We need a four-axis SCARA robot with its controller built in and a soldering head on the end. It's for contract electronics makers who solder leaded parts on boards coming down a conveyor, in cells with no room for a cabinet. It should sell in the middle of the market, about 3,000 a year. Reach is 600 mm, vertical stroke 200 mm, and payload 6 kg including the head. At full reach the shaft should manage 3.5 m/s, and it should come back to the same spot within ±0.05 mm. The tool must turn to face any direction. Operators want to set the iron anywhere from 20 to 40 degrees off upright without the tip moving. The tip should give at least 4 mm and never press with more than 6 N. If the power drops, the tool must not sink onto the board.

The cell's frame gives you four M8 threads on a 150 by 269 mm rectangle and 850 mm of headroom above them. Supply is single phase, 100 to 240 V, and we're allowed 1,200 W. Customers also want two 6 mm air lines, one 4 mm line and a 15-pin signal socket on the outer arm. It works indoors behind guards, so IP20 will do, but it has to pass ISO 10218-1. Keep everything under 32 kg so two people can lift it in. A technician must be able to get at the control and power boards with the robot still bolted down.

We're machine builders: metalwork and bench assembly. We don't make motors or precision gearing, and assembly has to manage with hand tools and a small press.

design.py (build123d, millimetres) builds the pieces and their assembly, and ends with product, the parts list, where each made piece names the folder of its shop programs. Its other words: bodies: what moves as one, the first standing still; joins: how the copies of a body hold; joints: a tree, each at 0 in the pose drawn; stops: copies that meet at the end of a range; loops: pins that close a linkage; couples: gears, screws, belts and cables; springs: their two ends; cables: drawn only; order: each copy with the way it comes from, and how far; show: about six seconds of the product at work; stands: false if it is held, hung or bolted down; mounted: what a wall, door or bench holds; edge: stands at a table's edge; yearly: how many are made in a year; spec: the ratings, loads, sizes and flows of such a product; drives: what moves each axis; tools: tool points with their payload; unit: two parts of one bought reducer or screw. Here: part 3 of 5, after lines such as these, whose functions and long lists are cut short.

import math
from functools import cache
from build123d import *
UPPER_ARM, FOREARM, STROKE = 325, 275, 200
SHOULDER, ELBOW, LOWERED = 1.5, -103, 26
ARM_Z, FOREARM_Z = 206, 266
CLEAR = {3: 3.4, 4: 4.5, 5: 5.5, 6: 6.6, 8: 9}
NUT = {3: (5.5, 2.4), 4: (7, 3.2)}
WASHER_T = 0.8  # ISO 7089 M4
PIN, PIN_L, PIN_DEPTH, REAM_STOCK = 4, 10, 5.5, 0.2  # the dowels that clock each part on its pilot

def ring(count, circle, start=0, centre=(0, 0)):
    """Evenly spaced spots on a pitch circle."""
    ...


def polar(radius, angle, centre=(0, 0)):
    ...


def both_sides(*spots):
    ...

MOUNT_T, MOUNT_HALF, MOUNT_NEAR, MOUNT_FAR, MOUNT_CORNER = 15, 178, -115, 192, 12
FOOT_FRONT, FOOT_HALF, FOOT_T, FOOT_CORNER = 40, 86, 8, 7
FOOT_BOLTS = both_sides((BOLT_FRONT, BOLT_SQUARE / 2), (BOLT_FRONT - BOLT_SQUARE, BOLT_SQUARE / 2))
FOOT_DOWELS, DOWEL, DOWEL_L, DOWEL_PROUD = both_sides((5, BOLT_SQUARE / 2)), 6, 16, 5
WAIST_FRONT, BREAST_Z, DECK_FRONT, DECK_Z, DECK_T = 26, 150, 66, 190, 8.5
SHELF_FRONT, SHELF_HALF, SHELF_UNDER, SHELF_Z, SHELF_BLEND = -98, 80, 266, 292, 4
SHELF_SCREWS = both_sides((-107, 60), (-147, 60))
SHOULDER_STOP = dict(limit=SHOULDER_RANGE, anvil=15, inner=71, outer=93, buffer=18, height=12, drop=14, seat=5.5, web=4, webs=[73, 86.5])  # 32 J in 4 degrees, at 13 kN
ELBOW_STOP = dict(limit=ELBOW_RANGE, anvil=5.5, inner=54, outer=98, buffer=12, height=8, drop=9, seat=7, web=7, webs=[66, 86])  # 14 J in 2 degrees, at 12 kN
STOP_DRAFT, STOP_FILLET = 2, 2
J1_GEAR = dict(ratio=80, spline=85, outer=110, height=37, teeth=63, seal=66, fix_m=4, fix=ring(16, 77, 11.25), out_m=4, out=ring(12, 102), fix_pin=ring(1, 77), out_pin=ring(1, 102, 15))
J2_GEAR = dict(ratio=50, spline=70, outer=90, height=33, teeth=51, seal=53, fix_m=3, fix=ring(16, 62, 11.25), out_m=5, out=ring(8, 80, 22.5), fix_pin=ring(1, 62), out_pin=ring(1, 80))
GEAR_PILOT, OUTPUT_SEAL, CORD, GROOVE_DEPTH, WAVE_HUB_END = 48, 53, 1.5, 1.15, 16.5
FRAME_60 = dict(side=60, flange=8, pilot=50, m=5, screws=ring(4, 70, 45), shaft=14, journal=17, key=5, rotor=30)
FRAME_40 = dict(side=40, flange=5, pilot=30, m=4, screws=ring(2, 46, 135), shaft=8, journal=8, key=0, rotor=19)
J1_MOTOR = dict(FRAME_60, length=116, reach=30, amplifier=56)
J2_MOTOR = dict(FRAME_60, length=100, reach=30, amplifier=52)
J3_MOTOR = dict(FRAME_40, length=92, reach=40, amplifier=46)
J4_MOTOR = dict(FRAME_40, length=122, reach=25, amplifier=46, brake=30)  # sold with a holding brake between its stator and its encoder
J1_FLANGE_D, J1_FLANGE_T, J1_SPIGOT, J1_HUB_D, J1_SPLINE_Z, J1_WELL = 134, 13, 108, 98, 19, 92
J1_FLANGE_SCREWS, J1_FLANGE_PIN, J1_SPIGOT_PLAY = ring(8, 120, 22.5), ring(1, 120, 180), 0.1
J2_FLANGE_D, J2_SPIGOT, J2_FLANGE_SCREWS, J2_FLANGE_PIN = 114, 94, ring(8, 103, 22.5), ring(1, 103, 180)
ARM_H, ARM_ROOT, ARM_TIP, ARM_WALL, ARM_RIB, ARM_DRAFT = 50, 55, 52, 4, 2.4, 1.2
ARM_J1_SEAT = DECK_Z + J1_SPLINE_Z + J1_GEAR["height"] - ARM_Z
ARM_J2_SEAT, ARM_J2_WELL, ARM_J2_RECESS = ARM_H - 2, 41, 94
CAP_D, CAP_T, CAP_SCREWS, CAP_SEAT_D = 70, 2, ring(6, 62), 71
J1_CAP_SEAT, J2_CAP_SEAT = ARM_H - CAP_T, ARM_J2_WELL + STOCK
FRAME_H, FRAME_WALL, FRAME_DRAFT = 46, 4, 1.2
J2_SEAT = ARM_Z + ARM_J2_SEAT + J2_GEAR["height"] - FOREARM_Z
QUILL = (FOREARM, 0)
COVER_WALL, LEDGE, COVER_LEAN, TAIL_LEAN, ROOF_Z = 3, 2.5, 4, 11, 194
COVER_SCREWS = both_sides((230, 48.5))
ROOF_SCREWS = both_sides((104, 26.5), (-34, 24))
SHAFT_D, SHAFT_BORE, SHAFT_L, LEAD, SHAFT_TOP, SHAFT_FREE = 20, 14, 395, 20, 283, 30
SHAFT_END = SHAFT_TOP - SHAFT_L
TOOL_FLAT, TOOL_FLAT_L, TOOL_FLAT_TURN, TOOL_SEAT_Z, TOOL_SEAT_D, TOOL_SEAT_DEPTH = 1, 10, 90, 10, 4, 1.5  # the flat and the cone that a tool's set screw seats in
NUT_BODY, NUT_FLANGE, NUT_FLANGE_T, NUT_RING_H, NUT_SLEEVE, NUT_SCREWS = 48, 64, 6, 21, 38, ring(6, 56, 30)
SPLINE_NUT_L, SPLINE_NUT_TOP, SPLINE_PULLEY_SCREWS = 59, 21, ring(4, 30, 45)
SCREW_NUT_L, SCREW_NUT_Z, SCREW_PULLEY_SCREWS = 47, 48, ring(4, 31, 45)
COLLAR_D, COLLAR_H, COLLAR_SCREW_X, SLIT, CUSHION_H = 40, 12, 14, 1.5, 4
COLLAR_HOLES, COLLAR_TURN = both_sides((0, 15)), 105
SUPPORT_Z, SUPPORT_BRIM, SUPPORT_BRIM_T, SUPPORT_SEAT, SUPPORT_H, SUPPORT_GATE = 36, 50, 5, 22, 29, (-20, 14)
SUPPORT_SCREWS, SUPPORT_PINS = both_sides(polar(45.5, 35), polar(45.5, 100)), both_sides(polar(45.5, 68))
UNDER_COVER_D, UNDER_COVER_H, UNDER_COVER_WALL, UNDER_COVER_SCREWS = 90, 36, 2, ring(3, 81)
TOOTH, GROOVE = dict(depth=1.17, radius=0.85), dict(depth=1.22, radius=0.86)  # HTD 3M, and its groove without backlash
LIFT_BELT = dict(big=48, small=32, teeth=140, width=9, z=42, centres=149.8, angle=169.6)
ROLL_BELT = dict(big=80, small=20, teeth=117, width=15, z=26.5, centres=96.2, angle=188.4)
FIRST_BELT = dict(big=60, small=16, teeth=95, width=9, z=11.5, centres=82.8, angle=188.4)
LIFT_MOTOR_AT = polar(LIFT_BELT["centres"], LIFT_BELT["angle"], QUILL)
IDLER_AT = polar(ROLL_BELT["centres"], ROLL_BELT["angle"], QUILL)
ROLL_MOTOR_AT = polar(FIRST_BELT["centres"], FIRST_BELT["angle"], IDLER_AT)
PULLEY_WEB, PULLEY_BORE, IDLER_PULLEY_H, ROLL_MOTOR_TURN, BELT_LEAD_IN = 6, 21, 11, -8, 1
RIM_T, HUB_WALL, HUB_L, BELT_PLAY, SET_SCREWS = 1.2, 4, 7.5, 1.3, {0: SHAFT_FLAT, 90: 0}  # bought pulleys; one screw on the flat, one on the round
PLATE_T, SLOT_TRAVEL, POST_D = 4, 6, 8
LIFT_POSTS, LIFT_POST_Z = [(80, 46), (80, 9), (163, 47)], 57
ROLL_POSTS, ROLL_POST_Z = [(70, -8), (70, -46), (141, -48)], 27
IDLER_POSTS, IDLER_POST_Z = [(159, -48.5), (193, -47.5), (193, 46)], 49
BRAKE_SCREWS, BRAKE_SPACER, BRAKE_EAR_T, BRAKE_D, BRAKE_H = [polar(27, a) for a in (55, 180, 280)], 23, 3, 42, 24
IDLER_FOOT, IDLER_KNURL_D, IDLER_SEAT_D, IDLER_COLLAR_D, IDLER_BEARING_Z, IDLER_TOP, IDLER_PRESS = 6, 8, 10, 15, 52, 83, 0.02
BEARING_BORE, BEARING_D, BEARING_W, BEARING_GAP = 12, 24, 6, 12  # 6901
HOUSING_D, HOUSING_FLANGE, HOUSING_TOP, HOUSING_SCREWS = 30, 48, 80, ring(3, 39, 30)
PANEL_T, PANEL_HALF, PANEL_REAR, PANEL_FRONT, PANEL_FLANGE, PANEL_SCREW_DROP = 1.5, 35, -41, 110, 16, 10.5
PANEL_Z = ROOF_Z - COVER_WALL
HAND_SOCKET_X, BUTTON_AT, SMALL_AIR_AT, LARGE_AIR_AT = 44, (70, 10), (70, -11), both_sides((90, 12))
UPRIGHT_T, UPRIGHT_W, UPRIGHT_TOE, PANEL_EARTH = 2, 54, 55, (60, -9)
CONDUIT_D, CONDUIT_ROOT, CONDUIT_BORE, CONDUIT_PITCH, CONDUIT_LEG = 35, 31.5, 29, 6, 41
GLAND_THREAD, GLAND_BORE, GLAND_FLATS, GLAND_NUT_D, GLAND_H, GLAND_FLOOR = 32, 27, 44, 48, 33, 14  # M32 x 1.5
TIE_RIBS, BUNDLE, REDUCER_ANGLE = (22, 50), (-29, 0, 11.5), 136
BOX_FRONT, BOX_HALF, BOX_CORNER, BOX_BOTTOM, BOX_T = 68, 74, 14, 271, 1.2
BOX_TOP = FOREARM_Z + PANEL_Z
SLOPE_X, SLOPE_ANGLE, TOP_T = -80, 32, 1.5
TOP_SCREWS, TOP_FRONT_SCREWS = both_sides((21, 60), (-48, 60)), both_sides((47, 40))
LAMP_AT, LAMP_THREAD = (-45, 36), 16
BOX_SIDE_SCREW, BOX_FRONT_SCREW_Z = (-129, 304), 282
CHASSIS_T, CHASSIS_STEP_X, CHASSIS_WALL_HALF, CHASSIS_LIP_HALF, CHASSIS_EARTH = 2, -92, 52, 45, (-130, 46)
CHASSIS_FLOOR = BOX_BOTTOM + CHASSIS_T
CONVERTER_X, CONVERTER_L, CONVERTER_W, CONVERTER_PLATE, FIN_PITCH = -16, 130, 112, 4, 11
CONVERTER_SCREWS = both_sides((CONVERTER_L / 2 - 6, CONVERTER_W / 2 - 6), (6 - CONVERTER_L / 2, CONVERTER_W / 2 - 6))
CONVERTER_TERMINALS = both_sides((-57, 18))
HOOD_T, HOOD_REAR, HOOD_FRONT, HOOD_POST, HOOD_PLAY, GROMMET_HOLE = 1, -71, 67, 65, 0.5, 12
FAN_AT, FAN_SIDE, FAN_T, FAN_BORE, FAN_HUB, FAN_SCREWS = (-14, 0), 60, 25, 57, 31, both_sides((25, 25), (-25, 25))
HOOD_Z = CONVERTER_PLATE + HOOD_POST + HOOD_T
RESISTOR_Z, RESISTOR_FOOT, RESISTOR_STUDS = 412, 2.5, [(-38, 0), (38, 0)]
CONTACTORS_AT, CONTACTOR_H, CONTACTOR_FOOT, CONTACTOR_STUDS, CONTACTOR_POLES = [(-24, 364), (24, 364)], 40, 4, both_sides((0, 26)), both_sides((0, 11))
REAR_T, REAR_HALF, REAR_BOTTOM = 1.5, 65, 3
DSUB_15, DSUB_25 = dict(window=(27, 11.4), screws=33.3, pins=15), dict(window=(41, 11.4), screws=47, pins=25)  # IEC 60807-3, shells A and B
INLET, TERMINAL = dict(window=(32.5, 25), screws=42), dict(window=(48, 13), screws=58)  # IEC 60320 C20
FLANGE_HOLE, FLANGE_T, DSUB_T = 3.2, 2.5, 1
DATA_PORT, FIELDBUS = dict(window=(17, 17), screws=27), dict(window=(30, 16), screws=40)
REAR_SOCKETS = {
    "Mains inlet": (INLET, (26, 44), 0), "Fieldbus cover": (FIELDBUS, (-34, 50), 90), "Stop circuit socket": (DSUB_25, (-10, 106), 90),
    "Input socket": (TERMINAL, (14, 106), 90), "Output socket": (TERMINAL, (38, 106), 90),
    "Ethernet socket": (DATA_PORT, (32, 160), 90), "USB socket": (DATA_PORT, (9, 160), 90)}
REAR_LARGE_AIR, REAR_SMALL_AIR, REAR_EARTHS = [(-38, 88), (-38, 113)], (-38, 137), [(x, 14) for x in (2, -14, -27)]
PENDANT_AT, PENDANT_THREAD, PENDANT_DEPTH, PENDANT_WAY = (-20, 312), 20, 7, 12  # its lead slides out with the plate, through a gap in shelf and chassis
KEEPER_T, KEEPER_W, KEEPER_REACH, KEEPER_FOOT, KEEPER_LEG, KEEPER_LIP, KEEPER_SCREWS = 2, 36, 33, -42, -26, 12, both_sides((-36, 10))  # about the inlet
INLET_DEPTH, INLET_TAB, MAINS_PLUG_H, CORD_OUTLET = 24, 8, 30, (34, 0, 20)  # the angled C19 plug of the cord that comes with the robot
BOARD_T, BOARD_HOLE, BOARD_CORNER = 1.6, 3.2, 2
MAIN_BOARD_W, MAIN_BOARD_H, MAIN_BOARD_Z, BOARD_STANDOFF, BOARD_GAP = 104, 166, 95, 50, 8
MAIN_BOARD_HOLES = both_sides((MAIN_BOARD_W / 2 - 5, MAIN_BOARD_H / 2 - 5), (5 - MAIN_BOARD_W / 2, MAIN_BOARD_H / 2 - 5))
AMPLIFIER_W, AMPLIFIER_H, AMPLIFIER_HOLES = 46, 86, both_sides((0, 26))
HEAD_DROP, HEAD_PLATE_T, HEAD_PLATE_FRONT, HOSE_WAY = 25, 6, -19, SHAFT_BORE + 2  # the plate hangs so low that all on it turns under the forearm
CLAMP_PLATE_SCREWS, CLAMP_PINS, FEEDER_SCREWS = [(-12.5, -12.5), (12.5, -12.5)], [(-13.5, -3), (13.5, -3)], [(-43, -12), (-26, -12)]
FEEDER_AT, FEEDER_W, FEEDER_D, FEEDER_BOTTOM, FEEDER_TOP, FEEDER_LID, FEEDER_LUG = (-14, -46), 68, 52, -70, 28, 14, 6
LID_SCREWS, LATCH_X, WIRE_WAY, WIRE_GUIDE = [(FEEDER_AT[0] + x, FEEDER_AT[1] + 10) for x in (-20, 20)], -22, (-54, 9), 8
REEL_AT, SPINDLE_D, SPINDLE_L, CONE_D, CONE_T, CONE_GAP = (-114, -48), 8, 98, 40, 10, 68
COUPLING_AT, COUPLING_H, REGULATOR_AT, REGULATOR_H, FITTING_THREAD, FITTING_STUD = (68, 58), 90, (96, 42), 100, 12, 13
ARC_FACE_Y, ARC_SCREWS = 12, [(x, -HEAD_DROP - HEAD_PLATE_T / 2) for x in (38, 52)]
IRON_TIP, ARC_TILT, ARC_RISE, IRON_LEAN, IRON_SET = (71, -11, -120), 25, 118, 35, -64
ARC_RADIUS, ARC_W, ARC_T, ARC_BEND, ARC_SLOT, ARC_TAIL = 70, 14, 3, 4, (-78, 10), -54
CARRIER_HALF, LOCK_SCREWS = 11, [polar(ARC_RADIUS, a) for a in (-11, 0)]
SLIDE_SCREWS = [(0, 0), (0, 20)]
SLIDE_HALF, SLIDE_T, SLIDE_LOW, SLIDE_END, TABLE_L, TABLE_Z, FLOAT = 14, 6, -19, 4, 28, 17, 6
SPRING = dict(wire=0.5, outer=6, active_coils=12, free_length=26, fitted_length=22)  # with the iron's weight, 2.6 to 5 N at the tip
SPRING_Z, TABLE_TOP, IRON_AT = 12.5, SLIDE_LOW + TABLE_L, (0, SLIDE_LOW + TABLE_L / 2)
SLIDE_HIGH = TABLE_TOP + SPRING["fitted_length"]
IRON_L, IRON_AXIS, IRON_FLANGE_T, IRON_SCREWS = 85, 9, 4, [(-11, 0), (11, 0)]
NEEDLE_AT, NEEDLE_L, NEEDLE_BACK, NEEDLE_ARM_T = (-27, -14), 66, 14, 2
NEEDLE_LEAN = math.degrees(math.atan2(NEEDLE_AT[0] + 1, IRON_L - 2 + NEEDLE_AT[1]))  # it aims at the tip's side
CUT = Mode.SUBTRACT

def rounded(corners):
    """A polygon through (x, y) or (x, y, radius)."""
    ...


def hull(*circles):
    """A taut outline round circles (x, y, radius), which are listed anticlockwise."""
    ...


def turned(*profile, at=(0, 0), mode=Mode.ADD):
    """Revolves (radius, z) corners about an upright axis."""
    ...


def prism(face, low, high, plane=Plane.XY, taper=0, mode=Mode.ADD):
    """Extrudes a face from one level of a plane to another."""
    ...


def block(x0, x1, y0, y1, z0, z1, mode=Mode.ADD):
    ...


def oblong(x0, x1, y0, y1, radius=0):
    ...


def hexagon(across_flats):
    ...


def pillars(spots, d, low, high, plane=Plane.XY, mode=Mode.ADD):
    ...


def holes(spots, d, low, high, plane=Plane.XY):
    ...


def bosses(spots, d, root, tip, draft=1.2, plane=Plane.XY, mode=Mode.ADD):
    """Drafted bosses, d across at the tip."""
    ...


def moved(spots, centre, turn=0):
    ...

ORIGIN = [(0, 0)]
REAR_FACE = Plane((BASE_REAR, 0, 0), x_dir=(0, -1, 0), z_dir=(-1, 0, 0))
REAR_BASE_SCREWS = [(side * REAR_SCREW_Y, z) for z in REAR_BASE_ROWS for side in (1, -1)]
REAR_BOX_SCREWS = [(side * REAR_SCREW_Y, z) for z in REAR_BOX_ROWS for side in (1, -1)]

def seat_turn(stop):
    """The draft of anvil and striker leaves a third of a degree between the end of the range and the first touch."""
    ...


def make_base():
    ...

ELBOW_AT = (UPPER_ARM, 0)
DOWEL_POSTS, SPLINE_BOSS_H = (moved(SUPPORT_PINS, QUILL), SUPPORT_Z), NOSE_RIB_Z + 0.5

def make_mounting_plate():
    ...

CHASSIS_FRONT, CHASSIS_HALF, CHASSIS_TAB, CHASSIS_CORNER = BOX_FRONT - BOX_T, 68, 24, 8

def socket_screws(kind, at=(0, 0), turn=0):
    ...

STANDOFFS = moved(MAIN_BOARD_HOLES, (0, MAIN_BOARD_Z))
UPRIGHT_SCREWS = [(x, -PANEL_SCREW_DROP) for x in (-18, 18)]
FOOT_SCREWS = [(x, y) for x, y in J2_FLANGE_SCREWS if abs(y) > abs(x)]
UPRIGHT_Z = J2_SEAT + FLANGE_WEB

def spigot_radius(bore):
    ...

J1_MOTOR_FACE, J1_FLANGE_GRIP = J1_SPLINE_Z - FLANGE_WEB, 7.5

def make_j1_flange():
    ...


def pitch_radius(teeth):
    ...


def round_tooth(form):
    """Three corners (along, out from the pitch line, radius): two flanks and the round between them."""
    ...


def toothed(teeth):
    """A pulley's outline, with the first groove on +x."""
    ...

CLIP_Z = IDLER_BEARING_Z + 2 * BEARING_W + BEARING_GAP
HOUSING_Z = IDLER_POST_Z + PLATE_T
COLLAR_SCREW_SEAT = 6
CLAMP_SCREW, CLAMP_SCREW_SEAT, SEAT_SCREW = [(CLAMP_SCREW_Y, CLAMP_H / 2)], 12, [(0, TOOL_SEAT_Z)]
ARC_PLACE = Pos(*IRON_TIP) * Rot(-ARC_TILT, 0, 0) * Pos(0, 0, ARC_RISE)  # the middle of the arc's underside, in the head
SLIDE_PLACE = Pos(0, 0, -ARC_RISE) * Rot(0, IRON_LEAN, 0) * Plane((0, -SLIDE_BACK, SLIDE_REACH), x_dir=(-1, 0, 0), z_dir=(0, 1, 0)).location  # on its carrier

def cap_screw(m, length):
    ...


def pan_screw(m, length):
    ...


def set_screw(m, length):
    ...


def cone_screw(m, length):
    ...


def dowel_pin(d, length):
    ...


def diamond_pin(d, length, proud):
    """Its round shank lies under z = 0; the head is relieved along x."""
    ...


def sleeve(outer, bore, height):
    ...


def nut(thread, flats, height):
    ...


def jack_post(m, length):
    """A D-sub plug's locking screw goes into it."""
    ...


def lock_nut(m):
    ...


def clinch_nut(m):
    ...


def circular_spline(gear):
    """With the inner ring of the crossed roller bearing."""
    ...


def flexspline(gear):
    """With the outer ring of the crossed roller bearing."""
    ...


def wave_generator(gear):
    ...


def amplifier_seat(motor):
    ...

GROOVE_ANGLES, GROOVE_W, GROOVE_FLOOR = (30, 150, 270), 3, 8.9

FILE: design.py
def spline_nut():
    bore, r, low = SHAFT_D / 2 + 0.03, spigot_radius(NUT_SLEEVE), SPLINE_NUT_TOP - SPLINE_NUT_L
    with BuildPart() as inner:
        turned((bore, low), (16, low), (16, -8), (r, -8), (r, -1), (r + 2, 1), (r + 2, 8), (r, 10), (r, SPLINE_NUT_TOP), (bore, SPLINE_NUT_TOP))
        for angle in GROOVE_ANGLES:  # the rows of balls
            prism(Rot(0, 0, angle) * oblong(GROOVE_FLOOR + 0.35, bore + 1, 0.03 - GROOVE_W / 2, GROOVE_W / 2 - 0.03), low + 4, SPLINE_NUT_TOP - 4)
        holes(SPLINE_PULLEY_SCREWS, 4, SPLINE_NUT_TOP - 8, SPLINE_NUT_TOP)
    return inner.part


SCREW_RING_Z = SUPPORT_Z + SUPPORT_SEAT
SCREW_NUT_END = SCREW_NUT_Z - SCREW_RING_Z


def screw_nut():
    bore, r, top = SHAFT_D / 2 + 0.03, spigot_radius(NUT_SLEEVE), SCREW_NUT_END + SCREW_NUT_L
    with BuildPart() as inner:
        turned((bore, SCREW_NUT_END), (r, SCREW_NUT_END), (r, -1), (r + 2, 1), (r + 2, 8), (r, 10), (r, 17), (16, 17), (16, top), (bore, top))
        holes(SCREW_PULLEY_SCREWS, 4, SCREW_NUT_END, SCREW_NUT_END + 8)
    return inner.part


# Bought: belts and small pulleys
def belt_runs(belt):
    """Radii, the angle of the straight runs, their length and the true tooth spacing."""
    big, small = pitch_radius(belt["big"]), pitch_radius(belt["small"])
    lean = math.asin((big - small) / belt["centres"])
    run = belt["centres"] * math.cos(lean)
    return big, small, lean, run, (2 * run + big * (math.pi + 2 * lean) + small * (math.pi - 2 * lean)) / belt["teeth"]


def along_belt(belt, s, out):
    """The point s along the belt and out from its pitch line; the large wheel is at the origin, the small one on +x."""
    big, small, lean, run, _ = belt_runs(belt)
    wrap, normal = small * (math.pi - 2 * lean), 90 - math.degrees(lean)
    if s < run:
        return polar(s, normal - 90, polar(big + out, normal))
    if s < run + wrap:
        return polar(small + out, normal - math.degrees((s - run) / small), (belt["centres"], 0))
    if s < 2 * run + wrap:
        return polar(s - run - wrap, -normal - 90, polar(small + out, -normal, (belt["centres"], 0)))
    return polar(big + out, -normal - math.degrees((s - 2 * run - wrap) / big))


def mesh_turn(belt, wheel):
    """How far the "big" or the "small" wheel is turned for its grooves to take the teeth."""
    big, small, lean, run, step = belt_runs(belt)
    s = run + small * (math.pi / 2 - lean) if wheel == "small" else step * belt["teeth"] - big * (math.pi / 2 + lean)
    x, y = along_belt(belt, round(s / step) * step, 0)
    return belt["angle"] + math.degrees(math.atan2(y, x - belt["centres"] * (wheel == "small")))


def timing_belt(belt):
    big, small, _, _, step = belt_runs(belt)
    inside = rounded([(*along_belt(belt, (k * step + u) % (step * belt["teeth"]), out), radius) for k in range(belt["teeth"]) for u, out, radius in round_tooth(TOOTH)])
    with BuildPart() as part:
        prism(Face(hull((0, 0, big + 0.8), (belt["centres"], 0, small + 0.8)).outer_wire(), [inside.outer_wire()]), -belt["width"] / 2, belt["width"] / 2)
    return part.part


def set_screw_z(belt):
    return (belt["width"] + BELT_PLAY) / 2 + RIM_T + HUB_L / 2


def small_pulley(belt, bore):
    """Its origin is the middle of the belt."""
    face = (belt["width"] + BELT_PLAY) / 2
    with BuildPart() as pulley:
        prism(toothed(belt["small"]), -face, face)
        for way in (1, -1):
            pillars(ORIGIN, 2 * pitch_radius(belt["small"]) + 4, way * face, way * (face + RIM_T))
        pillars(ORIGIN, bore + 2 * HUB_WALL, face + RIM_T, face + RIM_T + HUB_L)
        holes(ORIGIN, bore, -face - RIM_T, face + RIM_T + HUB_L)
        for turn in SET_SCREWS:
            holes([(0, set_screw_z(belt))], 4, 0, bore, Plane.YZ.rotated((0, 0, turn)))
    return pulley.part


# Bought: conduit
def arch(s):
    """The conduit's cross section, s along it from the shoulder."""
    radius = UPPER_ARM / 2
    turn = min(max(s - CONDUIT_LEG, 0) / radius, math.pi)
    return Pos(radius, 0, CONDUIT_LEG) * Rot(0, math.degrees(turn), 0) * Pos(-radius, 0, s - CONDUIT_LEG - turn * radius)


CONDUIT_L = 2 * CONDUIT_LEG + math.pi * UPPER_ARM / 2
CONDUIT_RIBS = round(CONDUIT_L / CONDUIT_PITCH)


def rib_place(k):
    return k * (CONDUIT_L - CONDUIT_PITCH / 2) / (CONDUIT_RIBS - 1)


def conduit():
    rings = [(rib_place(k) + f * CONDUIT_PITCH, d) for k in range(CONDUIT_RIBS) for f, d in ((0, CONDUIT_D), (0.5, CONDUIT_D), (0.75, CONDUIT_ROOT))][:-1]
    path = Wire([Edge.make_line((0, 0, 0), (0, 0, CONDUIT_LEG)), Edge.make_three_point_arc(*[arch(CONDUIT_LEG + f * math.pi * UPPER_ARM / 2).position for f in (0, 0.5, 1)]),
                 Edge.make_line((UPPER_ARM, 0, CONDUIT_LEG), (UPPER_ARM, 0, 0))])
    with BuildPart() as tube:
        loft([arch(s) * Face(Wire.make_circle(d / 2)) for s, d in rings], ruled=True, clean=False)
        sweep(Face(Wire.make_circle(CONDUIT_BORE / 2)), path, clean=False, mode=CUT)
    return tube.part

@cache
def gland_body():
    with BuildPart() as body:
        prism(hexagon(GLAND_FLATS), 0, 6)
        turned((0, -12), (GLAND_THREAD / 2, -12), (GLAND_THREAD / 2, 9), (18.5, 9), (18.5, 12), (0, 12))
        holes(ORIGIN, GLAND_BORE, -12, 12)
    return body.part


@cache
def gland_swivel():
    r, mouth, catch = GLAND_NUT_D / 2, CONDUIT_D / 2, GLAND_FLOOR + 1.75 * CONDUIT_PITCH
    with BuildPart() as swivel:
        turned((16.05, 6.1), (r - 2, 6.1), (r - 2, 12), (r, 13), (r, GLAND_H, 3), (mouth, GLAND_H), (mouth, catch + 1.3), (mouth - 0.7, catch), (mouth, catch - 1.3), (mouth, GLAND_FLOOR),
               (GLAND_BORE / 2, GLAND_FLOOR), (GLAND_BORE / 2, 12.1), (18.6, 12.1), (18.6, 8.9), (16.05, 8.9))
        holes(ring(12, GLAND_NUT_D + 6.4, 15), 8, 15, GLAND_H)  # grip flutes
    return swivel.part


@cache
def cable_tie():
    with BuildPart() as tie:
        prism(hull((0, 0, CONDUIT_D / 2 + 1), (*BUNDLE[:2], BUNDLE[2] + 1)), -2, 2)
        block(BUNDLE[0] - BUNDLE[2] - 5, BUNDLE[0] - BUNDLE[2], -3, 3, -3, 3)
        prism(hull((0, 0, CONDUIT_D / 2), BUNDLE), -3, 3, mode=CUT)
    return tie.part


@cache
def hose_tie(bundle):
    with BuildPart() as tie:
        prism(hull((0, 0, bundle + 1), (bundle, 0, 2.5)), -1.5, 1.5)
        block(bundle + 1, bundle + 5, -2.5, 2.5, -2.5, 2.5)
        holes(ORIGIN, 2 * bundle, -3, 3)
    return tie.part


@cache
def hose_reducer():
    with BuildPart() as reducer:
        turned((4, -16), (7.2, -16, 1), (7.2, -3), (5.5, -2), (5.5, 2), (6.5, 3), (6.5, 14, 1), (2, 14), (2, 0), (4, 0))
    return reducer.part


# Bought: what sits in panels; the panel's face is z = 0
def air_fitting(size):
    thread, top = size["thread"] / 2, size["height"]
    with BuildPart() as fitting:
        prism(hexagon(size["flats"]), 0, 4)
        turned((0, -16), (thread, -16), (thread, 4), (size["flats"] / 2 - 1, 4), (size["flats"] / 2 - 1, top, 1), (0, top))
        holes(ORIGIN, size["tube"], -16, top)
    return fitting.part


def release_ring(size):
    with BuildPart() as collet:
        add(Pos(0, 0, size["height"]) * sleeve(size["tube"] + 4.5, size["tube"], 2.5))
    return collet.part


def push_button():
    with BuildPart() as button:
        turned((0, -18), (6, -18), (6, 0), (7.5, 0), (7.5, 3), (0, 3))
    return button.part


def button_cap():
    with BuildPart() as cap:
        turned((0, 3), (6.3, 3), (6.3, 7, 1), (0, 7))
    return cap.part


def lamp_body():
    with BuildPart() as lamp:
        turned((0, -28), (LAMP_THREAD / 2, -28), (LAMP_THREAD / 2, 0), (17, 0), (17, 2), (15, 2), (15, 14, 1), (0, 14))
        prism(Rot(0, 0, 30) * hexagon(32), 2, 7)
    return lamp.part


def lamp_dome():
    with BuildPart() as dome:
        turned((0, 14), (13.5, 14), (13.5, 28, 11), (0, 28))
    return dome.part


def socket_flange(kind, half, t, depth):
    w, h = kind["window"]
    prism(oblong(-kind["screws"] / 2 - 3.5, kind["screws"] / 2 + 3.5, -half, half, 2), 0, t)
    holes(socket_screws(kind), FLANGE_HOLE, 0, t)
    prism(oblong(0.3 - w / 2, w / 2 - 0.3, 0.3 - h / 2, h / 2 - 0.3, 1), -depth, 0)


def d_outline(kind, inset):
    w = kind["screws"] / 2 - 4.3 - inset
    return rounded([(1.3 - w, inset - 4, 2.4 - inset), (w - 1.3, inset - 4, 2.4 - inset), (w, 4 - inset, 2.4 - inset), (-w, 4 - inset, 2.4 - inset)])


def dsub_shell(kind):
    with BuildPart() as shell:
        socket_flange(kind, 6.3, DSUB_T, 12)
        prism(d_outline(kind, 0), DSUB_T, 7)
        prism(d_outline(kind, 0.6), DSUB_T, 7, mode=CUT)
    return shell.part


def dsub_insert(kind):
    long_row = (kind["pins"] + 1) // 2
    with BuildPart() as insert:
        prism(d_outline(kind, 0.6), DSUB_T, 7)
        holes([((k - (n - 1) / 2) * 2.77, y) for n, y in ((long_row, 1.42), (long_row - 1, -1.42)) for k in range(n)], 1.2, 3, 7)
    return insert.part


def inlet_mouth(inset):
    return oblong(inset - 14.5, 14.5 - inset, inset - 10.5, 10.5 - inset, 3.5 - inset)


INLET_POLES = [(-6.5, 4), (6.5, 4), (0, -4)]


def inlet_pins(low, high, mode=Mode.ADD):
    for x, y in INLET_POLES:
        block(x - 2.5, x + 2.5, y - 1, y + 1, low, high, mode)


def mains_inlet():
    with BuildPart() as inlet:
        socket_flange(INLET, 15, FLANGE_T, INLET_DEPTH)
        prism(inlet_mouth(0), -17.5, FLANGE_T, mode=CUT)
        inlet_pins(-17.5, -1)
        for x, y in INLET_POLES:  # tabs 6.3 x 0.8
            block(x - 3.15, x + 3.15, y - 0.4, y + 0.4, -INLET_DEPTH - INLET_TAB, -INLET_DEPTH)
    return inlet.part


def mains_plug():
    with BuildPart() as plug:
        prism(inlet_mouth(0.3), -17, FLANGE_T)
        inlet_pins(-17.5, 0, CUT)
        prism(oblong(-17, 17, -13, 13, 4), FLANGE_T, FLANGE_T + MAINS_PLUG_H)
        bosses([CORD_OUTLET[1:]], 12, 15, CORD_OUTLET[0], 8, Plane.YZ)
    return plug.part


def terminal_socket():
    with BuildPart() as socket:
        socket_flange(TERMINAL, 8.5, FLANGE_T, 14)
        block(-23.5, 23.5, -6.5, 6.5, FLANGE_T, 9)
        holes([((k - 5.5) * 3.5, y) for k in range(12) for y in (-2.5, 2.5)], 2.2, 3, 9)
    return socket.part


def pendant_socket():
    r = PENDANT_THREAD / 2
    with BuildPart() as socket:
        turned((0, -PENDANT_DEPTH - REAR_T), (r, -PENDANT_DEPTH - REAR_T), (r, 0), (13, 0), (13, 3), (11.5, 3), (11.5, 16, 0.5), (r, 16), (r, 6), (0, 6))
    return socket.part


def bypass_plug():
    """It closes the pendant's contacts in both stop chains while no pendant is on."""
    with BuildPart() as plug:
        turned((0, 6), (9.9, 6), (9.9, 16), (11.5, 16), (11.5, 8), (13, 8), (13, 22, 0.5), (10.5, 22), (10.5, 34, 2), (0, 34))
    return plug.part


def data_socket(w, h):
    with BuildPart() as socket:
        socket_flange(DATA_PORT, 10.5, FLANGE_T, 18)
        block(-w / 2, w / 2, -h / 2, h / 2, -10, FLANGE_T, CUT)
    return socket.part


TAG_L, TAG_T, TOOTHED_T = 11, 0.8, 0.5


@cache
def ring_terminal():
    with BuildPart() as tag:
        prism(hull((0, 0, 4), (0, TAG_L, 2)), 0, TAG_T)
        holes(ORIGIN, 4.3, 0, TAG_T)
    return tag.part


def converter():
    with BuildPart() as unit:
        prism(oblong(-CONVERTER_L / 2, CONVERTER_L / 2, -CONVERTER_W / 2, CONVERTER_W / 2, 3), 0, CONVERTER_PLATE)
        holes(CONVERTER_SCREWS, CLEAR[4], 0, CONVERTER_PLATE)
        for side in (1, -1):  # heat sinks
            block(-46, 46, side * 44, side * 47, 4, 62)
            for x in range(-44, 45, FIN_PITCH):
                block(x - 1, x + 1, side * 47, side * 55, 4, 62)
        block(-12, 26, -22, 22, 4, 46)  # transformer
        pillars(both_sides((45, 18)), 26, 4, 54)  # capacitors
        pillars([(-32, 0)], 28, 4, 34)  # choke
        for x, y in CONVERTER_TERMINALS:  # output and mains
            block(x - 6, x + 6, y - 10, y + 10, 4, 18)
    return unit.part


def braking_resistor():
    with BuildPart() as resistor:
        prism(oblong(-43, 43, -14, 14, 2), 0, RESISTOR_FOOT)
        block(-30, 30, -12, 12, RESISTOR_FOOT, 16)
        block(10, 26, -4, 4, 16, 20)  # thermal switch
        holes(RESISTOR_STUDS, CLEAR[3], 0, RESISTOR_FOOT)
    return resistor.part


@cache
def contactor():
    with BuildPart() as unit:
        prism(oblong(-15, 15, -32, 32, 6), 0, CONTACTOR_FOOT)
        prism(oblong(-15, 15, -20, 20, 3), CONTACTOR_FOOT, CONTACTOR_H - 4)
        pillars(CONTACTOR_POLES, 10, CONTACTOR_H - 4, CONTACTOR_H)
        holes(CONTACTOR_STUDS, CLEAR[4], 0, CONTACTOR_FOOT)
    return unit.part


def fan():
    half = FAN_SIDE / 2
    with BuildPart() as unit:
        for low in (0, FAN_T - 4):
            prism(oblong(-half, half, -half, half, 4), low, low + 4)
        pillars(ORIGIN, FAN_SIDE - 0.4, 0, FAN_T)
        holes(ORIGIN, FAN_BORE, 0, FAN_T)
        holes(FAN_SCREWS, 4.3, 0, FAN_T)
        pillars(ORIGIN, FAN_HUB, 1, FAN_T)
        with Locations((0, 0, FAN_T - 1.5)), PolarLocations((FAN_HUB + FAN_BORE) / 4, 3):  # struts
            Box((FAN_BORE - FAN_HUB) / 2 + 1.5, 4, 3)
        with Locations((0, 0, FAN_T / 2 - 1)), PolarLocations(FAN_BORE / 2 - 8.5, 7):  # blades
            Box(13, 18, 1, rotation=(45, 0, 0))
    return unit.part


# Bought: the head's units
def feeder_plan(grow):
    x, y = FEEDER_AT
    return oblong(x - FEEDER_W / 2 - grow, x + FEEDER_W / 2 + grow, y - FEEDER_D / 2 - grow, y + FEEDER_D / 2, 5)


def feeder_case():
    deck, (x, y), front = FEEDER_TOP - FEEDER_LID, FEEDER_AT, FEEDER_AT[1] - FEEDER_D / 2
    with BuildPart() as case:
        prism(feeder_plan(0), FEEDER_BOTTOM, deck)
        prism(oblong(FEEDER_SCREWS[0][0] - 5, FEEDER_SCREWS[1][0] + 5, HEAD_PLATE_FRONT - 8, FEEDER_SCREWS[0][1] + 6, 2), -HEAD_DROP, FEEDER_LUG - HEAD_DROP)
        holes(FEEDER_SCREWS, CLEAR[4], -HEAD_DROP, FEEDER_LUG - HEAD_DROP)
        prism(oblong(x - 19, x + 19, FEEDER_BOTTOM + 12, deck - 12, 2), -front, -front - 1, Plane.XZ, mode=CUT)  # sunk panel
        for slot in (x + 2, x + 22):
            block(slot - 4, slot + 4, front, front + 2, deck - 5, deck - 2, CUT)
        pillars([WIRE_WAY], 6, x - FEEDER_W / 2 - WIRE_GUIDE, x + FEEDER_W / 2 + WIRE_GUIDE, Plane.YZ)  # the wire's guide from the reel, and its outlet
        holes([WIRE_WAY], 1.5, x - FEEDER_W, x + FEEDER_W, Plane.YZ)
        pillars(moved([(-12, -8), (4, -8)], FEEDER_AT), 14, deck, deck + 8)  # feed rollers
        pillars(moved([(0, 12), (22, -8)], FEEDER_AT), 7, deck, deck + 6)
        pillars(LID_SCREWS, 7, deck, FEEDER_TOP - 2)
        holes(LID_SCREWS, 3, deck + 4, FEEDER_TOP)
    return case.part


def feeder_lid():
    deck, front = FEEDER_TOP - FEEDER_LID, FEEDER_AT[1] - FEEDER_D / 2
    with BuildPart() as lid:
        prism(feeder_plan(1), deck, FEEDER_TOP)
        fillet(lid.edges().group_by(Axis.Z)[-1], 2)
        block(LATCH_X - 6, LATCH_X + 6, front - 3, front - 0.2, deck - 4, FEEDER_TOP - 3)  # latch
        prism(oblong(FEEDER_AT[0] - 31, FEEDER_AT[0] + 31, FEEDER_AT[1] - 23, FEEDER_AT[1] + 23, 3), deck, FEEDER_TOP - 2, mode=CUT)
        holes(LID_SCREWS, CLEAR[3], deck, FEEDER_TOP)
    return lid.part


def reel_spindle():
    r = SPINDLE_D / 2
    with BuildPart() as spindle:
        turned((0, -HEAD_PLATE_T), (3, -HEAD_PLATE_T), (3, 0), (r, 0), (r, SPINDLE_L, 1.5), (0, SPINDLE_L))
        prism(hexagon(13), 0, 2)
    return spindle.part


@cache
def reel_cone():
    """The reel, which the cell's operator puts on, runs between two of them."""
    with BuildPart() as cone:
        turned((SPINDLE_D / 2, 0), (CONE_D / 2, 0, 1), (CONE_D / 2, CONE_T - 2), (SPINDLE_D, CONE_T), (SPINDLE_D / 2, CONE_T))
    return cone.part


def hose_bush():
    r = SHAFT_BORE / 2
    with BuildPart() as bush:
        ribs = [corner for z in (-0.6, -2.8) for corner in ((r + 1, z), (r + 1.3, z - 1.2), (r + 1, z - 1.2))]
        turned((r - 0.2, -0.3), (r + 1, -0.3), *ribs, (r + 1, -HEAD_PLATE_T), (r + 2.5, -HEAD_PLATE_T), (r + 2.5, -HEAD_PLATE_T - 1.2), (r - 0.2, -HEAD_PLATE_T - 1.2, 1))
    return bush.part


def head_fitting(d, height):
    r = d / 2
    with BuildPart() as fitting:
        turned((0, -FITTING_STUD), (FITTING_THREAD / 2, -FITTING_STUD), (FITTING_THREAD / 2, 0), (r - 1, 0), (r - 1, 0.35 * height), (r, 0.35 * height), (r, 0.55 * height), (r - 1.5, 0.55 * height),
               (r - 1.5, 0.7 * height), (r, 0.7 * height), (r, 0.85 * height), (r - 3, 0.85 * height), (r - 3, height, 1), (0, height))
    return fitting.part


def slide_rail(play):
    return rounded([(-4 - play, SLIDE_T), (4 + play, SLIDE_T), (5.5 + play, SLIDE_T + 2.5 + play), (-5.5 - play, SLIDE_T + 2.5 + play)])


def slide_base():
    with BuildPart() as base:
        block(-SLIDE_HALF, SLIDE_HALF, SLIDE_LOW - SLIDE_END, SLIDE_HIGH + SLIDE_END, 0, TABLE_Z - 0.5)
        block(-SLIDE_HALF, SLIDE_HALF, SLIDE_LOW, SLIDE_HIGH, SLIDE_T, TABLE_Z, CUT)
        prism(slide_rail(0), -SLIDE_LOW, -SLIDE_HIGH, Plane.XZ)
        holes([(0, SPRING_Z)], 4, -SLIDE_HIGH, -SLIDE_HIGH - SLIDE_END, Plane.XZ)  # for the screw that guides the spring and ends the float
        holes(SLIDE_SCREWS, 4, 0, SLIDE_T - 0.5)
    return base.part


def slide_table():
    with BuildPart() as table:
        block(-SLIDE_HALF, SLIDE_HALF, SLIDE_LOW, TABLE_TOP, SLIDE_T + 0.1, TABLE_Z)
        prism(slide_rail(0.03), -SLIDE_LOW, -TABLE_TOP, Plane.XZ, mode=CUT)
        holes(moved(IRON_SCREWS, IRON_AT), 3, TABLE_Z - 8, TABLE_Z)
    return table.part


ALONG_IRON = Plane((0, 0, IRON_AXIS), x_dir=(1, 0, 0), z_dir=(0, -1, 0))


def soldering_iron():
    """Its flange lies on z = 0, and it points along -y."""
    with BuildPart() as iron:
        prism(oblong(-SLIDE_HALF, SLIDE_HALF, -12, 12, 2), 0, IRON_FLANGE_T)
        prism(oblong(-7.5, 7.5, -12, 12, 2), 0, 2 * IRON_AXIS)
        for d, start, end in ((13, -26, 38), (16, 38, 48), (8, 48, IRON_L - 14)):
            pillars(ORIGIN, d, start, end, ALONG_IRON)
        bosses(ORIGIN, 1.5, IRON_L - 14, IRON_L, 8, ALONG_IRON)
        holes(IRON_SCREWS, CLEAR[3], 0, IRON_FLANGE_T)
    return iron.part


def feed_needle():
    """It swivels on its post, whose foot is z = 0, and points along -y."""
    with BuildPart() as needle:
        pillars(ORIGIN, 10, 0, IRON_AXIS + 5)
        for d, start, end in ((6, -NEEDLE_BACK, 26), (3.5, 26, 46), (1.6, 46, NEEDLE_L)):
            pillars(ORIGIN, d, start, end, ALONG_IRON)
        holes(ORIGIN, 1, -NEEDLE_BACK, NEEDLE_L, ALONG_IRON)
        holes(ORIGIN, 4, 0, 5.5)
    return needle.part


# Where everything stands
def up(z, turn=0, at=(0, 0)):
    return Pos(*at, z) * Rot(0, 0, turn)


def down(z, turn=0, at=(0, 0)):
    return up(z, turn, at) * Rot(180, 0, 0)


def over(frame, spots, z):
    return [frame * up(z, 0, spot) for spot in spots]


def under(frame, spots, z):
    return [frame * down(z, 0, spot) for spot in spots]


def clocking(frame, side, spot, z, centre=(0, 0)):
    """A diamond pin's place, up or down, with its x pointing away from the centre that it clocks about."""
    return [frame * side(z, math.degrees(math.atan2(spot[1] - centre[1], spot[0] - centre[0])), spot)]


TABLE, SIDE, FRONT = up(MOUNT_T), Plane.XZ.location, Plane.YZ.location
ARM, REAR = TABLE * up(ARM_Z, SHOULDER), TABLE * REAR_FACE.location
FORE = ARM * up(FOREARM_Z - ARM_Z, ELBOW, ELBOW_AT)
NOSE, PANEL = FORE * Pos(*QUILL), FORE * up(PANEL_Z)
ROLL_TURN, LIFT_TURN, IDLER_TURN = mesh_turn(ROLL_BELT, "big"), mesh_turn(LIFT_BELT, "big"), mesh_turn(ROLL_BELT, "small")
HEAD = NOSE * up(SHAFT_END, ROLL_TURN + TOOL_FLAT_TURN)
HEAD_PLATE = HEAD * up(-HEAD_DROP)
J1_SEAT, J1_AT, J1_MOTOR_AT = TABLE * up(DECK_Z), TABLE * up(DECK_Z + J1_SPLINE_Z), TABLE * down(DECK_Z + J1_MOTOR_FACE, 180)
J2_AT, J2_MOTOR_AT = FORE * down(J2_SEAT), FORE * up(UPRIGHT_Z)
J1_WAVE, J1_OUTPUT, J2_OUTPUT = J1_AT * Rot(0, 0, 180), J1_AT * Rot(0, 0, SHOULDER), J2_AT * Rot(0, 0, ELBOW)
LIFT_AXIS, ROLL_AXIS, IDLER_AXIS = (FORE * Pos(*spot) for spot in (LIFT_MOTOR_AT, ROLL_MOTOR_AT, IDLER_AT))
LIFT_FACE, ROLL_FACE, BRAKE_Z = LIFT_POST_Z + PLATE_T, ROLL_POST_Z + PLATE_T, LIFT_POST_Z - BRAKE_SPACER
J3_MOTOR_AT, J4_MOTOR_AT = LIFT_AXIS * up(LIFT_FACE, 180), ROLL_AXIS * up(ROLL_FACE, ROLL_MOTOR_TURN)
J3_SPIN, J4_SPIN = LIFT_AXIS * up(0, mesh_turn(LIFT_BELT, "small")), ROLL_AXIS * up(0, mesh_turn(FIRST_BELT, "small"))
MOTORS = [(J1_MOTOR_AT, J1_MOTOR), (J2_MOTOR_AT, J2_MOTOR), (J3_MOTOR_AT, J3_MOTOR), (J4_MOTOR_AT, J4_MOTOR)]
AMPLIFIERS = [place * amplifier_seat(motor).location for place, motor in MOTORS]
ARM_CAPS = [ARM * up(J1_CAP_SEAT), ARM * down(J2_CAP_SEAT, 0, ELBOW_AT)]
SHOULDER_BUFFERS, ELBOW_BUFFERS = (
    [link * Rot(0, 0, side * seat_turn(stop)) * up(0, 90 - side * 90, ((stop["inner"] + stop["outer"]) / 2, -side * stop["buffer"])) * Rot(-STOP_DRAFT, 0, 0) for side in (1, -1)]
    for link, stop in ((ARM, SHOULDER_STOP), (FORE, ELBOW_STOP)))
COLLARS = [NOSE * up(SHAFT_TOP - COLLAR_H, COLLAR_TURN), NOSE * up(SHAFT_END + SHAFT_FREE, COLLAR_TURN)]
IDLER_BEARINGS = [IDLER_AXIS * up(z) for z in (IDLER_BEARING_Z, CLIP_Z - BEARING_W)]
GLANDS, ARCH = [TABLE * up(BOX_TOP), PANEL], TABLE * up(BOX_TOP + GLAND_FLOOR, SHOULDER)
REDUCER_LANES = [(-2, -25), (-17, -19), (-25, -4)]
REDUCER_SECTION = ARCH * arch(CONDUIT_LEG + math.radians(REDUCER_ANGLE) * UPPER_ARM / 2)
SOCKETS = {name: REAR * up(REAR_T, turn, at) for name, (_, at, turn) in REAR_SOCKETS.items()}
HAND_SOCKET, PENDANT = PANEL * up(0, 90, (HAND_SOCKET_X, 0)), REAR * up(REAR_T, 0, PENDANT_AT)
LARGE_AIRS = over(PANEL, LARGE_AIR_AT, 0) + over(REAR, REAR_LARGE_AIR, REAR_T)
SMALL_AIRS = over(PANEL, [SMALL_AIR_AT], 0) + over(REAR, [REAR_SMALL_AIR], REAR_T)
CONTROL_BOARD = REAR * Pos(0, MAIN_BOARD_Z, -BOARD_STANDOFF - BOARD_T)
POWER_BOARD = CONTROL_BOARD * Pos(0, 0, -BOARD_GAP) * Rot(0, 180, 0)
CONVERTER = TABLE * Pos(CONVERTER_X, 0, CHASSIS_FLOOR)
CHASSIS_WALL = TABLE * Plane((CHASSIS_FRONT - CHASSIS_T, 0, 0), x_dir=(0, -1, 0), z_dir=(-1, 0, 0)).location
RESISTOR, CONTACTORS = CHASSIS_WALL * Pos(0, RESISTOR_Z), over(CHASSIS_WALL, CONTACTORS_AT, 0)
FAN = CONVERTER * up(HOOD_Z, 0, FAN_AT)
LAMP = TABLE * up(BOX_TOP, 0, LAMP_AT)
BRACKET, BRACKET_FACE = HEAD * ARC_PLACE, HEAD * SIDE * up(-ARC_FACE_Y)
CARRIER = BRACKET * up(0, IRON_SET)
SLIDE = CARRIER * SLIDE_PLACE
IRON, FLOAT_SPRING = SLIDE * up(TABLE_Z + NEEDLE_ARM_T, 0, IRON_AT), SLIDE * Pos(0, TABLE_TOP, SPRING_Z) * Rot(-90, 0, 0)
NEEDLE, REEL = IRON * up(0, -NEEDLE_LEAN, NEEDLE_AT), HEAD_PLATE * Pos(*REEL_AT)
ROUND_DOWELS = {  # the piece that each is pressed into, its body, and the joint face, with that piece below
    "Support dowel": ("Forearm frame", "forearm", over(FORE, DOWEL_POSTS[0][:1], SUPPORT_Z)),
    "Head dowel": ("Head clamp", "shaft", under(HEAD_PLATE, CLAMP_PINS[:1], 0))}
DOWELS = ROUND_DOWELS | {
    "J1 spline dowel": ("J1 flange", "base", clocking(J1_AT, up, *J1_GEAR["fix_pin"], 0)),
    "J1 flange dowel": ("J1 flange", "base", clocking(J1_SEAT, down, *J1_FLANGE_PIN, 0)),
    "J1 output dowel": ("Arm", "arm", clocking(ARM, down, *J1_GEAR["out_pin"], ARM_J1_SEAT)),
    "J2 output dowel": ("Arm", "arm", clocking(ARM * Pos(*ELBOW_AT), up, *J2_GEAR["out_pin"], ARM_J2_SEAT)),
    "J2 spline dowel": ("J2 flange", "forearm", clocking(J2_AT, up, *J2_GEAR["fix_pin"], 0)),
    "J2 flange dowel": ("Forearm frame", "forearm", clocking(FORE, up, *J2_FLANGE_PIN, J2_SEAT)),
    "Support diamond pin": ("Forearm frame", "forearm", clocking(FORE, up, DOWEL_POSTS[0][1], SUPPORT_Z, DOWEL_POSTS[0][0])),
    "Head diamond pin": ("Head clamp", "shaft", clocking(HEAD_PLATE, down, CLAMP_PINS[1], 0, CLAMP_PINS[0]))}
EARTHS = [*[(REAR * down(0, 180, spot), REAR_T) for spot in REAR_EARTHS], (TABLE * up(SHELF_Z + CHASSIS_T, -90, CHASSIS_EARTH), CHASSIS_T),
          (PANEL * SIDE * down(PANEL_HALF - PANEL_T, -90, PANEL_EARTH), PANEL_T)]  # each with its sheet's thickness


def pulley_screw(axis, belt, bore):
    return [axis * up(belt["z"] + set_screw_z(belt), turn) * FRONT * up(bore / 2 - flat + HUB_WALL) for turn, flat in SET_SCREWS.items()]


def flange_screws(t, *names):
    return [p for name in names for p in over(SOCKETS[name], socket_screws(REAR_SOCKETS[name][0]), t)]


SCREWS = {  # standard, thread, length, body, places; those on the drives and on all that moves go in with thread lock
    "Foot bolt": ("ISO4762", 8, 20, "base", over(TABLE, FOOT_BOLTS, FOOT_T + 1.6)),
    "J1 spline screw": ("ISO4762", 4, 16, "base", under(J1_SEAT, J1_GEAR["fix"], J1_MOTOR_FACE + 4.5)),
    "J1 motor screw": ("ISO4762", 5, 16, "base", over(J1_MOTOR_AT, FRAME_60["screws"], FRAME_60["flange"])),
    "J1 shaft screw with thread lock": ("ISO4762", 4, 12, "J1 rotor", over(J1_AT, ORIGIN, WAVE_HUB_END + 2)),
    "J1 flange screw": ("ISO4762", 5, 16, "base", over(J1_SEAT, J1_FLANGE_SCREWS, J1_FLANGE_GRIP)),
    "J1 output screw": ("ISO4762", 4, 16, "arm", over(ARM, J1_GEAR["out"], ARM_H - 4)),
    "J1 cap screw": ("ISO7045", 3, 6, "arm", over(ARM_CAPS[0], CAP_SCREWS, CAP_T)),
    "J2 cap screw": ("ISO7045", 3, 6, "arm", over(ARM_CAPS[1], CAP_SCREWS, CAP_T)),
    "J2 output screw": ("ISO4762", 5, 16, "arm", under(ARM, moved(J2_GEAR["out"], ELBOW_AT), ARM_J2_WELL)),
    "J2 spline screw": ("ISO4762", 3, 16, "forearm", over(J2_MOTOR_AT, J2_GEAR["fix"], -3.5)),
    "J2 motor screw": ("ISO4762", 5, 16, "forearm", over(J2_MOTOR_AT, FRAME_60["screws"], FRAME_60["flange"])),
    "J2 shaft screw with thread lock": ("ISO4762", 4, 12, "J2 rotor", over(J2_AT, ORIGIN, WAVE_HUB_END + 2)),
    "J2 flange screw": ("ISO4762", 5, 25, "forearm", over(J2_MOTOR_AT, [s for s in J2_FLANGE_SCREWS if s not in FOOT_SCREWS], 0)),
    "Upright foot screw": ("ISO4762", 5, 25, "forearm", over(J2_MOTOR_AT, FOOT_SCREWS, UPRIGHT_T)),
    "J1 amplifier screw": ("ISO7045", 3, 8, "base", over(AMPLIFIERS[0], AMPLIFIER_HOLES, BOARD_T)),
    "J2 amplifier screw": ("ISO7045", 3, 8, "forearm", over(AMPLIFIERS[1], AMPLIFIER_HOLES, BOARD_T)),
    "J3 amplifier screw": ("ISO7045", 3, 8, "forearm", over(AMPLIFIERS[2], AMPLIFIER_HOLES, BOARD_T)),
    "J4 amplifier screw": ("ISO7045", 3, 8, "forearm", over(AMPLIFIERS[3], AMPLIFIER_HOLES, BOARD_T)),
    "Spline nut screw": ("ISO4762", 4, 16, "forearm", under(NOSE, NUT_SCREWS, -NUT_FLANGE_T)),
    "Roll pulley screw": ("ISO4762", 4, 12, "roll", over(NOSE * up(SPLINE_NUT_TOP, ROLL_TURN), SPLINE_PULLEY_SCREWS, PULLEY_WEB)),
    "Screw nut screw": ("ISO4762", 4, 12, "forearm", under(NOSE, NUT_SCREWS, SCREW_RING_Z - NUT_FLANGE_T)),
    "Lift pulley screw": ("ISO4762", 4, 12, "screw nut", over(NOSE * down(SCREW_NUT_Z, LIFT_TURN), SCREW_PULLEY_SCREWS, PULLEY_WEB)),
    "Support screw": ("ISO4762", 4, 12, "forearm", over(NOSE, SUPPORT_SCREWS, SUPPORT_Z + SUPPORT_BRIM_T)),
    "Lift plate screw": ("ISO4762", 4, 12, "forearm", over(FORE, LIFT_POSTS, LIFT_FACE)),
    "Roll plate screw": ("ISO4762", 4, 12, "forearm", over(FORE, ROLL_POSTS, ROLL_FACE)),
    "Idler plate screw": ("ISO4762", 4, 12, "forearm", over(FORE, IDLER_POSTS, HOUSING_Z)),
    "J3 motor screw": ("ISO4762", 4, 10, "forearm", over(J3_MOTOR_AT, FRAME_40["screws"], FRAME_40["flange"])),
    "J4 motor screw": ("ISO4762", 4, 10, "forearm", over(J4_MOTOR_AT, FRAME_40["screws"], FRAME_40["flange"])),
    "Housing screw": ("ISO4762", 4, 8, "forearm", over(IDLER_AXIS, HOUSING_SCREWS, HOUSING_Z + PLATE_T)),
    "Brake screw": ("ISO4762", 4, 30, "forearm", under(LIFT_AXIS, BRAKE_SCREWS, BRAKE_Z - BRAKE_EAR_T)),
    "Lift pinion screw": ("ISO4026", 4, 4, "J3 rotor", pulley_screw(J3_SPIN, LIFT_BELT, FRAME_40["shaft"])),
    "Roll pinion screw": ("ISO4026", 4, 4, "J4 rotor", pulley_screw(J4_SPIN, FIRST_BELT, FRAME_40["shaft"])),
    "Idler pinion screw": ("ISO4026", 4, 4, "idler", pulley_screw(IDLER_AXIS * up(0, IDLER_TURN), ROLL_BELT, IDLER_SEAT_D)),

    "Collar screw": ("ISO4762", 4, 16, "shaft", [collar * SIDE * Pos(COLLAR_SCREW_X, COLLAR_H / 2, COLLAR_SCREW_SEAT) for collar in COLLARS]),
    "Under cover screw": ("ISO7045", 3, 8, "forearm", under(NOSE, UNDER_COVER_SCREWS, -UNDER_COVER_WALL)),
    "Panel screw": ("ISO7045", 3, 6, "forearm", [p for turn in (0, 180) for p in over(PANEL * up(0, turn) * SIDE, UPRIGHT_SCREWS, PANEL_HALF + UPRIGHT_T)]),
    "Hand socket post": ("jack post", 3, 8, "forearm", over(HAND_SOCKET, socket_screws(DSUB_15), DSUB_T)),
    "Roof screw": ("ISO7045", 3, 8, "forearm", over(FORE, ROOF_SCREWS, ROOF_Z)),
    "Cover screw": ("ISO7045", 4, 8, "forearm", over(FORE, COVER_SCREWS, FRAME_H + COVER_WALL)),
    "Shelf screw": ("ISO4762", 5, 12, "base", over(TABLE, SHELF_SCREWS, SHELF_Z + CHASSIS_T)),
    "Box screw": ("ISO7045", 4, 6, "base", over(TABLE * SIDE, [BOX_SIDE_SCREW], BOX_HALF) + under(TABLE * SIDE, [BOX_SIDE_SCREW], -BOX_HALF)
                  + over(TABLE * FRONT, [(0, BOX_FRONT_SCREW_Z)], BOX_FRONT)),
    "Top plate screw": ("ISO7045", 4, 6, "base", over(TABLE, TOP_SCREWS, BOX_TOP)),
    "Top front screw": ("ISO7045", 3, 6, "base", over(TABLE, TOP_FRONT_SCREWS, BOX_TOP)),
    "Rear plate screw": ("ISO7045", 4, 8, "base", over(REAR, REAR_BASE_SCREWS + REAR_BOX_SCREWS, REAR_T)),
    "Standoff screw": ("ISO7045", 3, 6, "base", over(REAR, STANDOFFS, REAR_T)),
    "Board screw": ("ISO7045", 3, 6, "base", over(POWER_BOARD, MAIN_BOARD_HOLES, BOARD_T)),
    "Socket screw": ("ISO7045", 3, 6, "base", flange_screws(FLANGE_T, "Mains inlet", "Input socket", "Output socket", "Ethernet socket", "USB socket")),
    "Keeper screw": ("ISO7045", 3, 6, "base", over(SOCKETS["Mains inlet"], KEEPER_SCREWS, KEEPER_T)),
    "Fieldbus screw": ("ISO7045", 3, 6, "base", flange_screws(REAR_T, "Fieldbus cover")),
    "Stop socket post": ("jack post", 3, 8, "base", flange_screws(DSUB_T, "Stop circuit socket")),
    "Clamp screw": ("ISO4762", 5, 25, "shaft", over(HEAD * FRONT, CLAMP_SCREW, CLAMP_SCREW_SEAT)),
    "Seat screw": ("ISO4027", 4, 10, "shaft", over(HEAD * FRONT, SEAT_SCREW, SHAFT_D / 2 - TOOL_FLAT - TOOL_SEAT_DEPTH + 10)),
    "Head plate screw": ("ISO4762", 5, 16, "shaft", under(HEAD_PLATE, CLAMP_PLATE_SCREWS, -HEAD_PLATE_T)),
    "Feeder screw": ("ISO4762", 4, 12, "shaft", over(HEAD_PLATE, FEEDER_SCREWS, FEEDER_LUG)),
    "Lid screw": ("ISO7045", 3, 8, "shaft", over(HEAD, LID_SCREWS, FEEDER_TOP)),
    "Bracket screw": ("ISO7045", 3, 8, "shaft", over(BRACKET_FACE, ARC_SCREWS, ARC_T)),
    "Lock screw": ("ISO4762", 4, 10, "shaft", over(CARRIER, LOCK_SCREWS, ARC_T + WASHER_T)),
    "Slide screw": ("ISO4762", 4, 8, "shaft", under(SLIDE, SLIDE_SCREWS, -ARC_T)),
    "Float stop screw": ("ISO4762", 4, 20, "shaft", over(FLOAT_SPRING, ORIGIN, SPRING["fitted_length"] + SLIDE_END)),
    "Iron screw": ("ISO4762", 3, 12, "iron", over(IRON, IRON_SCREWS, IRON_FLANGE_T)),
    "Needle screw": ("ISO4762", 4, 6, "iron", under(IRON, [NEEDLE_AT], -NEEDLE_ARM_T)),
    "Hood screw": ("ISO7045", 4, 8, "base", over(CONVERTER, CONVERTER_SCREWS, HOOD_Z)),
    "Fan screw": ("ISO7045", 4, 30, "base", over(FAN, FAN_SCREWS, FAN_T)),
}


def behind(name, grip):
    """Where the nuts of those screws sit."""
    return [place * down(-grip) for place in SCREWS[name][4]]


NUTS = {  # standard, thread, the sheet that a clinch nut is pressed into, body, places
    "Box cover nut": ("CLINCH", 4, "Box cover", "base", behind("Top plate screw", TOP_T + BOX_T) + under(REAR, REAR_BOX_SCREWS, -BOX_T)),
    "Chassis nut": ("CLINCH", 4, "Box chassis", "base", behind("Box screw", BOX_T + CHASSIS_T)),
    "Chassis top nut": ("CLINCH", 3, "Box chassis", "base", behind("Top front screw", TOP_T + CHASSIS_T)),
    "Rear plate nut": ("CLINCH", 3, "Rear plate", "base", behind("Socket screw", FLANGE_T + REAR_T) + behind("Fieldbus screw", 2 * REAR_T) + behind("Keeper screw", KEEPER_T + REAR_T)),
    "User panel nut": ("CLINCH", 3, "User panel", "forearm", behind("Roof screw", COVER_WALL + PANEL_T) + behind("Panel screw", UPRIGHT_T + PANEL_T)),  # the hardened kind, for stainless sheet
    "Hand socket nut": ("ISO10511", 3, None, "forearm", [place * Rot(0, 0, 90) for place in behind("Hand socket post", DSUB_T + PANEL_T)]),
    "Stop socket nut": ("ISO10511", 3, None, "base", [place * Rot(0, 0, 90) for place in behind("Stop socket post", DSUB_T + REAR_T)]),
    "Resistor nut": ("ISO4032", 3, None, "base", over(RESISTOR, RESISTOR_STUDS, RESISTOR_FOOT)),
    "Contactor nut": ("ISO10511", 4, None, "base", [spot for place in CONTACTORS for spot in over(place, CONTACTOR_STUDS, CONTACTOR_FOOT)]),
    "Fan nut": ("CLINCH", 4, "Air hood", "base", behind("Fan screw", FAN_T + HOOD_T)),
    "Carrier nut": ("CLINCH", 4, "Slide carrier", "shaft", behind("Lock screw", WASHER_T + 2 * ARC_T)),
}
FASTENERS = SCREWS | NUTS | {name: ("ISO2338", PIN, *more) for name, more in DOWELS.items()}


def dowels(name):
    return [place * up(-PIN_L / 2) * dowel_pin(PIN, PIN_L) if name in ROUND_DOWELS else place * diamond_pin(PIN, PIN_L, PIN_L / 2) for place in DOWELS[name][2]]


def nuts(name):
    standard, m, _, _, places = NUTS[name]
    part = {"CLINCH": clinch_nut(m), "ISO10511": lock_nut(m), "ISO4032": nut(m, *NUT[m])}[standard]
    return [place * part for place in places]


def screws(name):
    standard, m, length, _, places = SCREWS[name]
    screw = {"ISO4762": cap_screw, "ISO7045": pan_screw, "ISO4026": set_screw, "ISO4027": cone_screw, "jack post": jack_post}[standard](m, length)
    return [place * screw for place in places]


def seal_places(place, gear):
    return place * up(GROOVE_DEPTH / 2), place * up(gear["height"] - GROOVE_DEPTH / 2)


J1_SEALS, J2_SEALS = seal_places(J1_AT, J1_GEAR), seal_places(J2_AT, J2_GEAR)
HOSE_KNEE, HOSE_RISE, HOSE_CREST = (-235, 70, 90), (-198, 24, 385), (-5, 1, 618)  # the middle of the cell's hoses, on their way up behind the base
HOSE_D, HOSE_LANE, HOSE_RUN = 8, 7, Vector(HOSE_CREST) - Vector(HOSE_RISE)
HOSE_TIE = TABLE * Plane(Vector(HOSE_RISE) + HOSE_RUN * 0.44, Vector(0, 1, 0).cross(HOSE_RUN), HOSE_RUN).location
CONDUIT_TIES = [ARCH * arch(rib_place(k) + CONDUIT_PITCH / 4) for k in TIE_RIBS]
LINE_BUNDLE, HEAD_BUNDLE = 6.2, 8.4  # inside the ties that hold the head's lines together, and to nothing else
LINE_TIES = [(body, frame * Plane(at, Vector(0, 0, 1).cross(Vector(way)), way).location) for body, frame, at, way in (
    ("conduit", ARCH, (306, -18, 198), (8, -2, -5)), ("conduit", ARCH, (331, -40, 126), (-5, -1, -8)), ("conduit", ARCH, (326, -29, 90), (-1, 0, -9)), ("forearm", FORE, (85, -63, 246), (9, -1, 1)))]

if __name__ == "__main__":
    assembly = Compound(children=[
        TABLE * make_mounting_plate(),  # Mounting plate-1
        TABLE * up(DOWEL_PROUD - DOWEL_L, 0, FOOT_DOWELS[0]) * dowel_pin(DOWEL, DOWEL_L),  # Foot dowel-1
        *[place * diamond_pin(DOWEL, DOWEL_L, DOWEL_PROUD) for place in clocking(TABLE, up, FOOT_DOWELS[1], 0, FOOT_DOWELS[0])],  # Foot diamond pin
        TABLE * make_base(),  # Base-1
        *[place * sleeve(16, 8.4, 1.6) for place in over(TABLE, FOOT_BOLTS, FOOT_T)],  # Foot washer
        J1_SEAT * make_j1_flange(),  # J1 flange-1
        J1_AT * circular_spline(J1_GEAR),  # J1 circular spline-1
        J1_OUTPUT * flexspline(J1_GEAR),  # J1 flexspline-1
        J1_WAVE * wave_generator(J1_GEAR),  # J1 wave generator-1
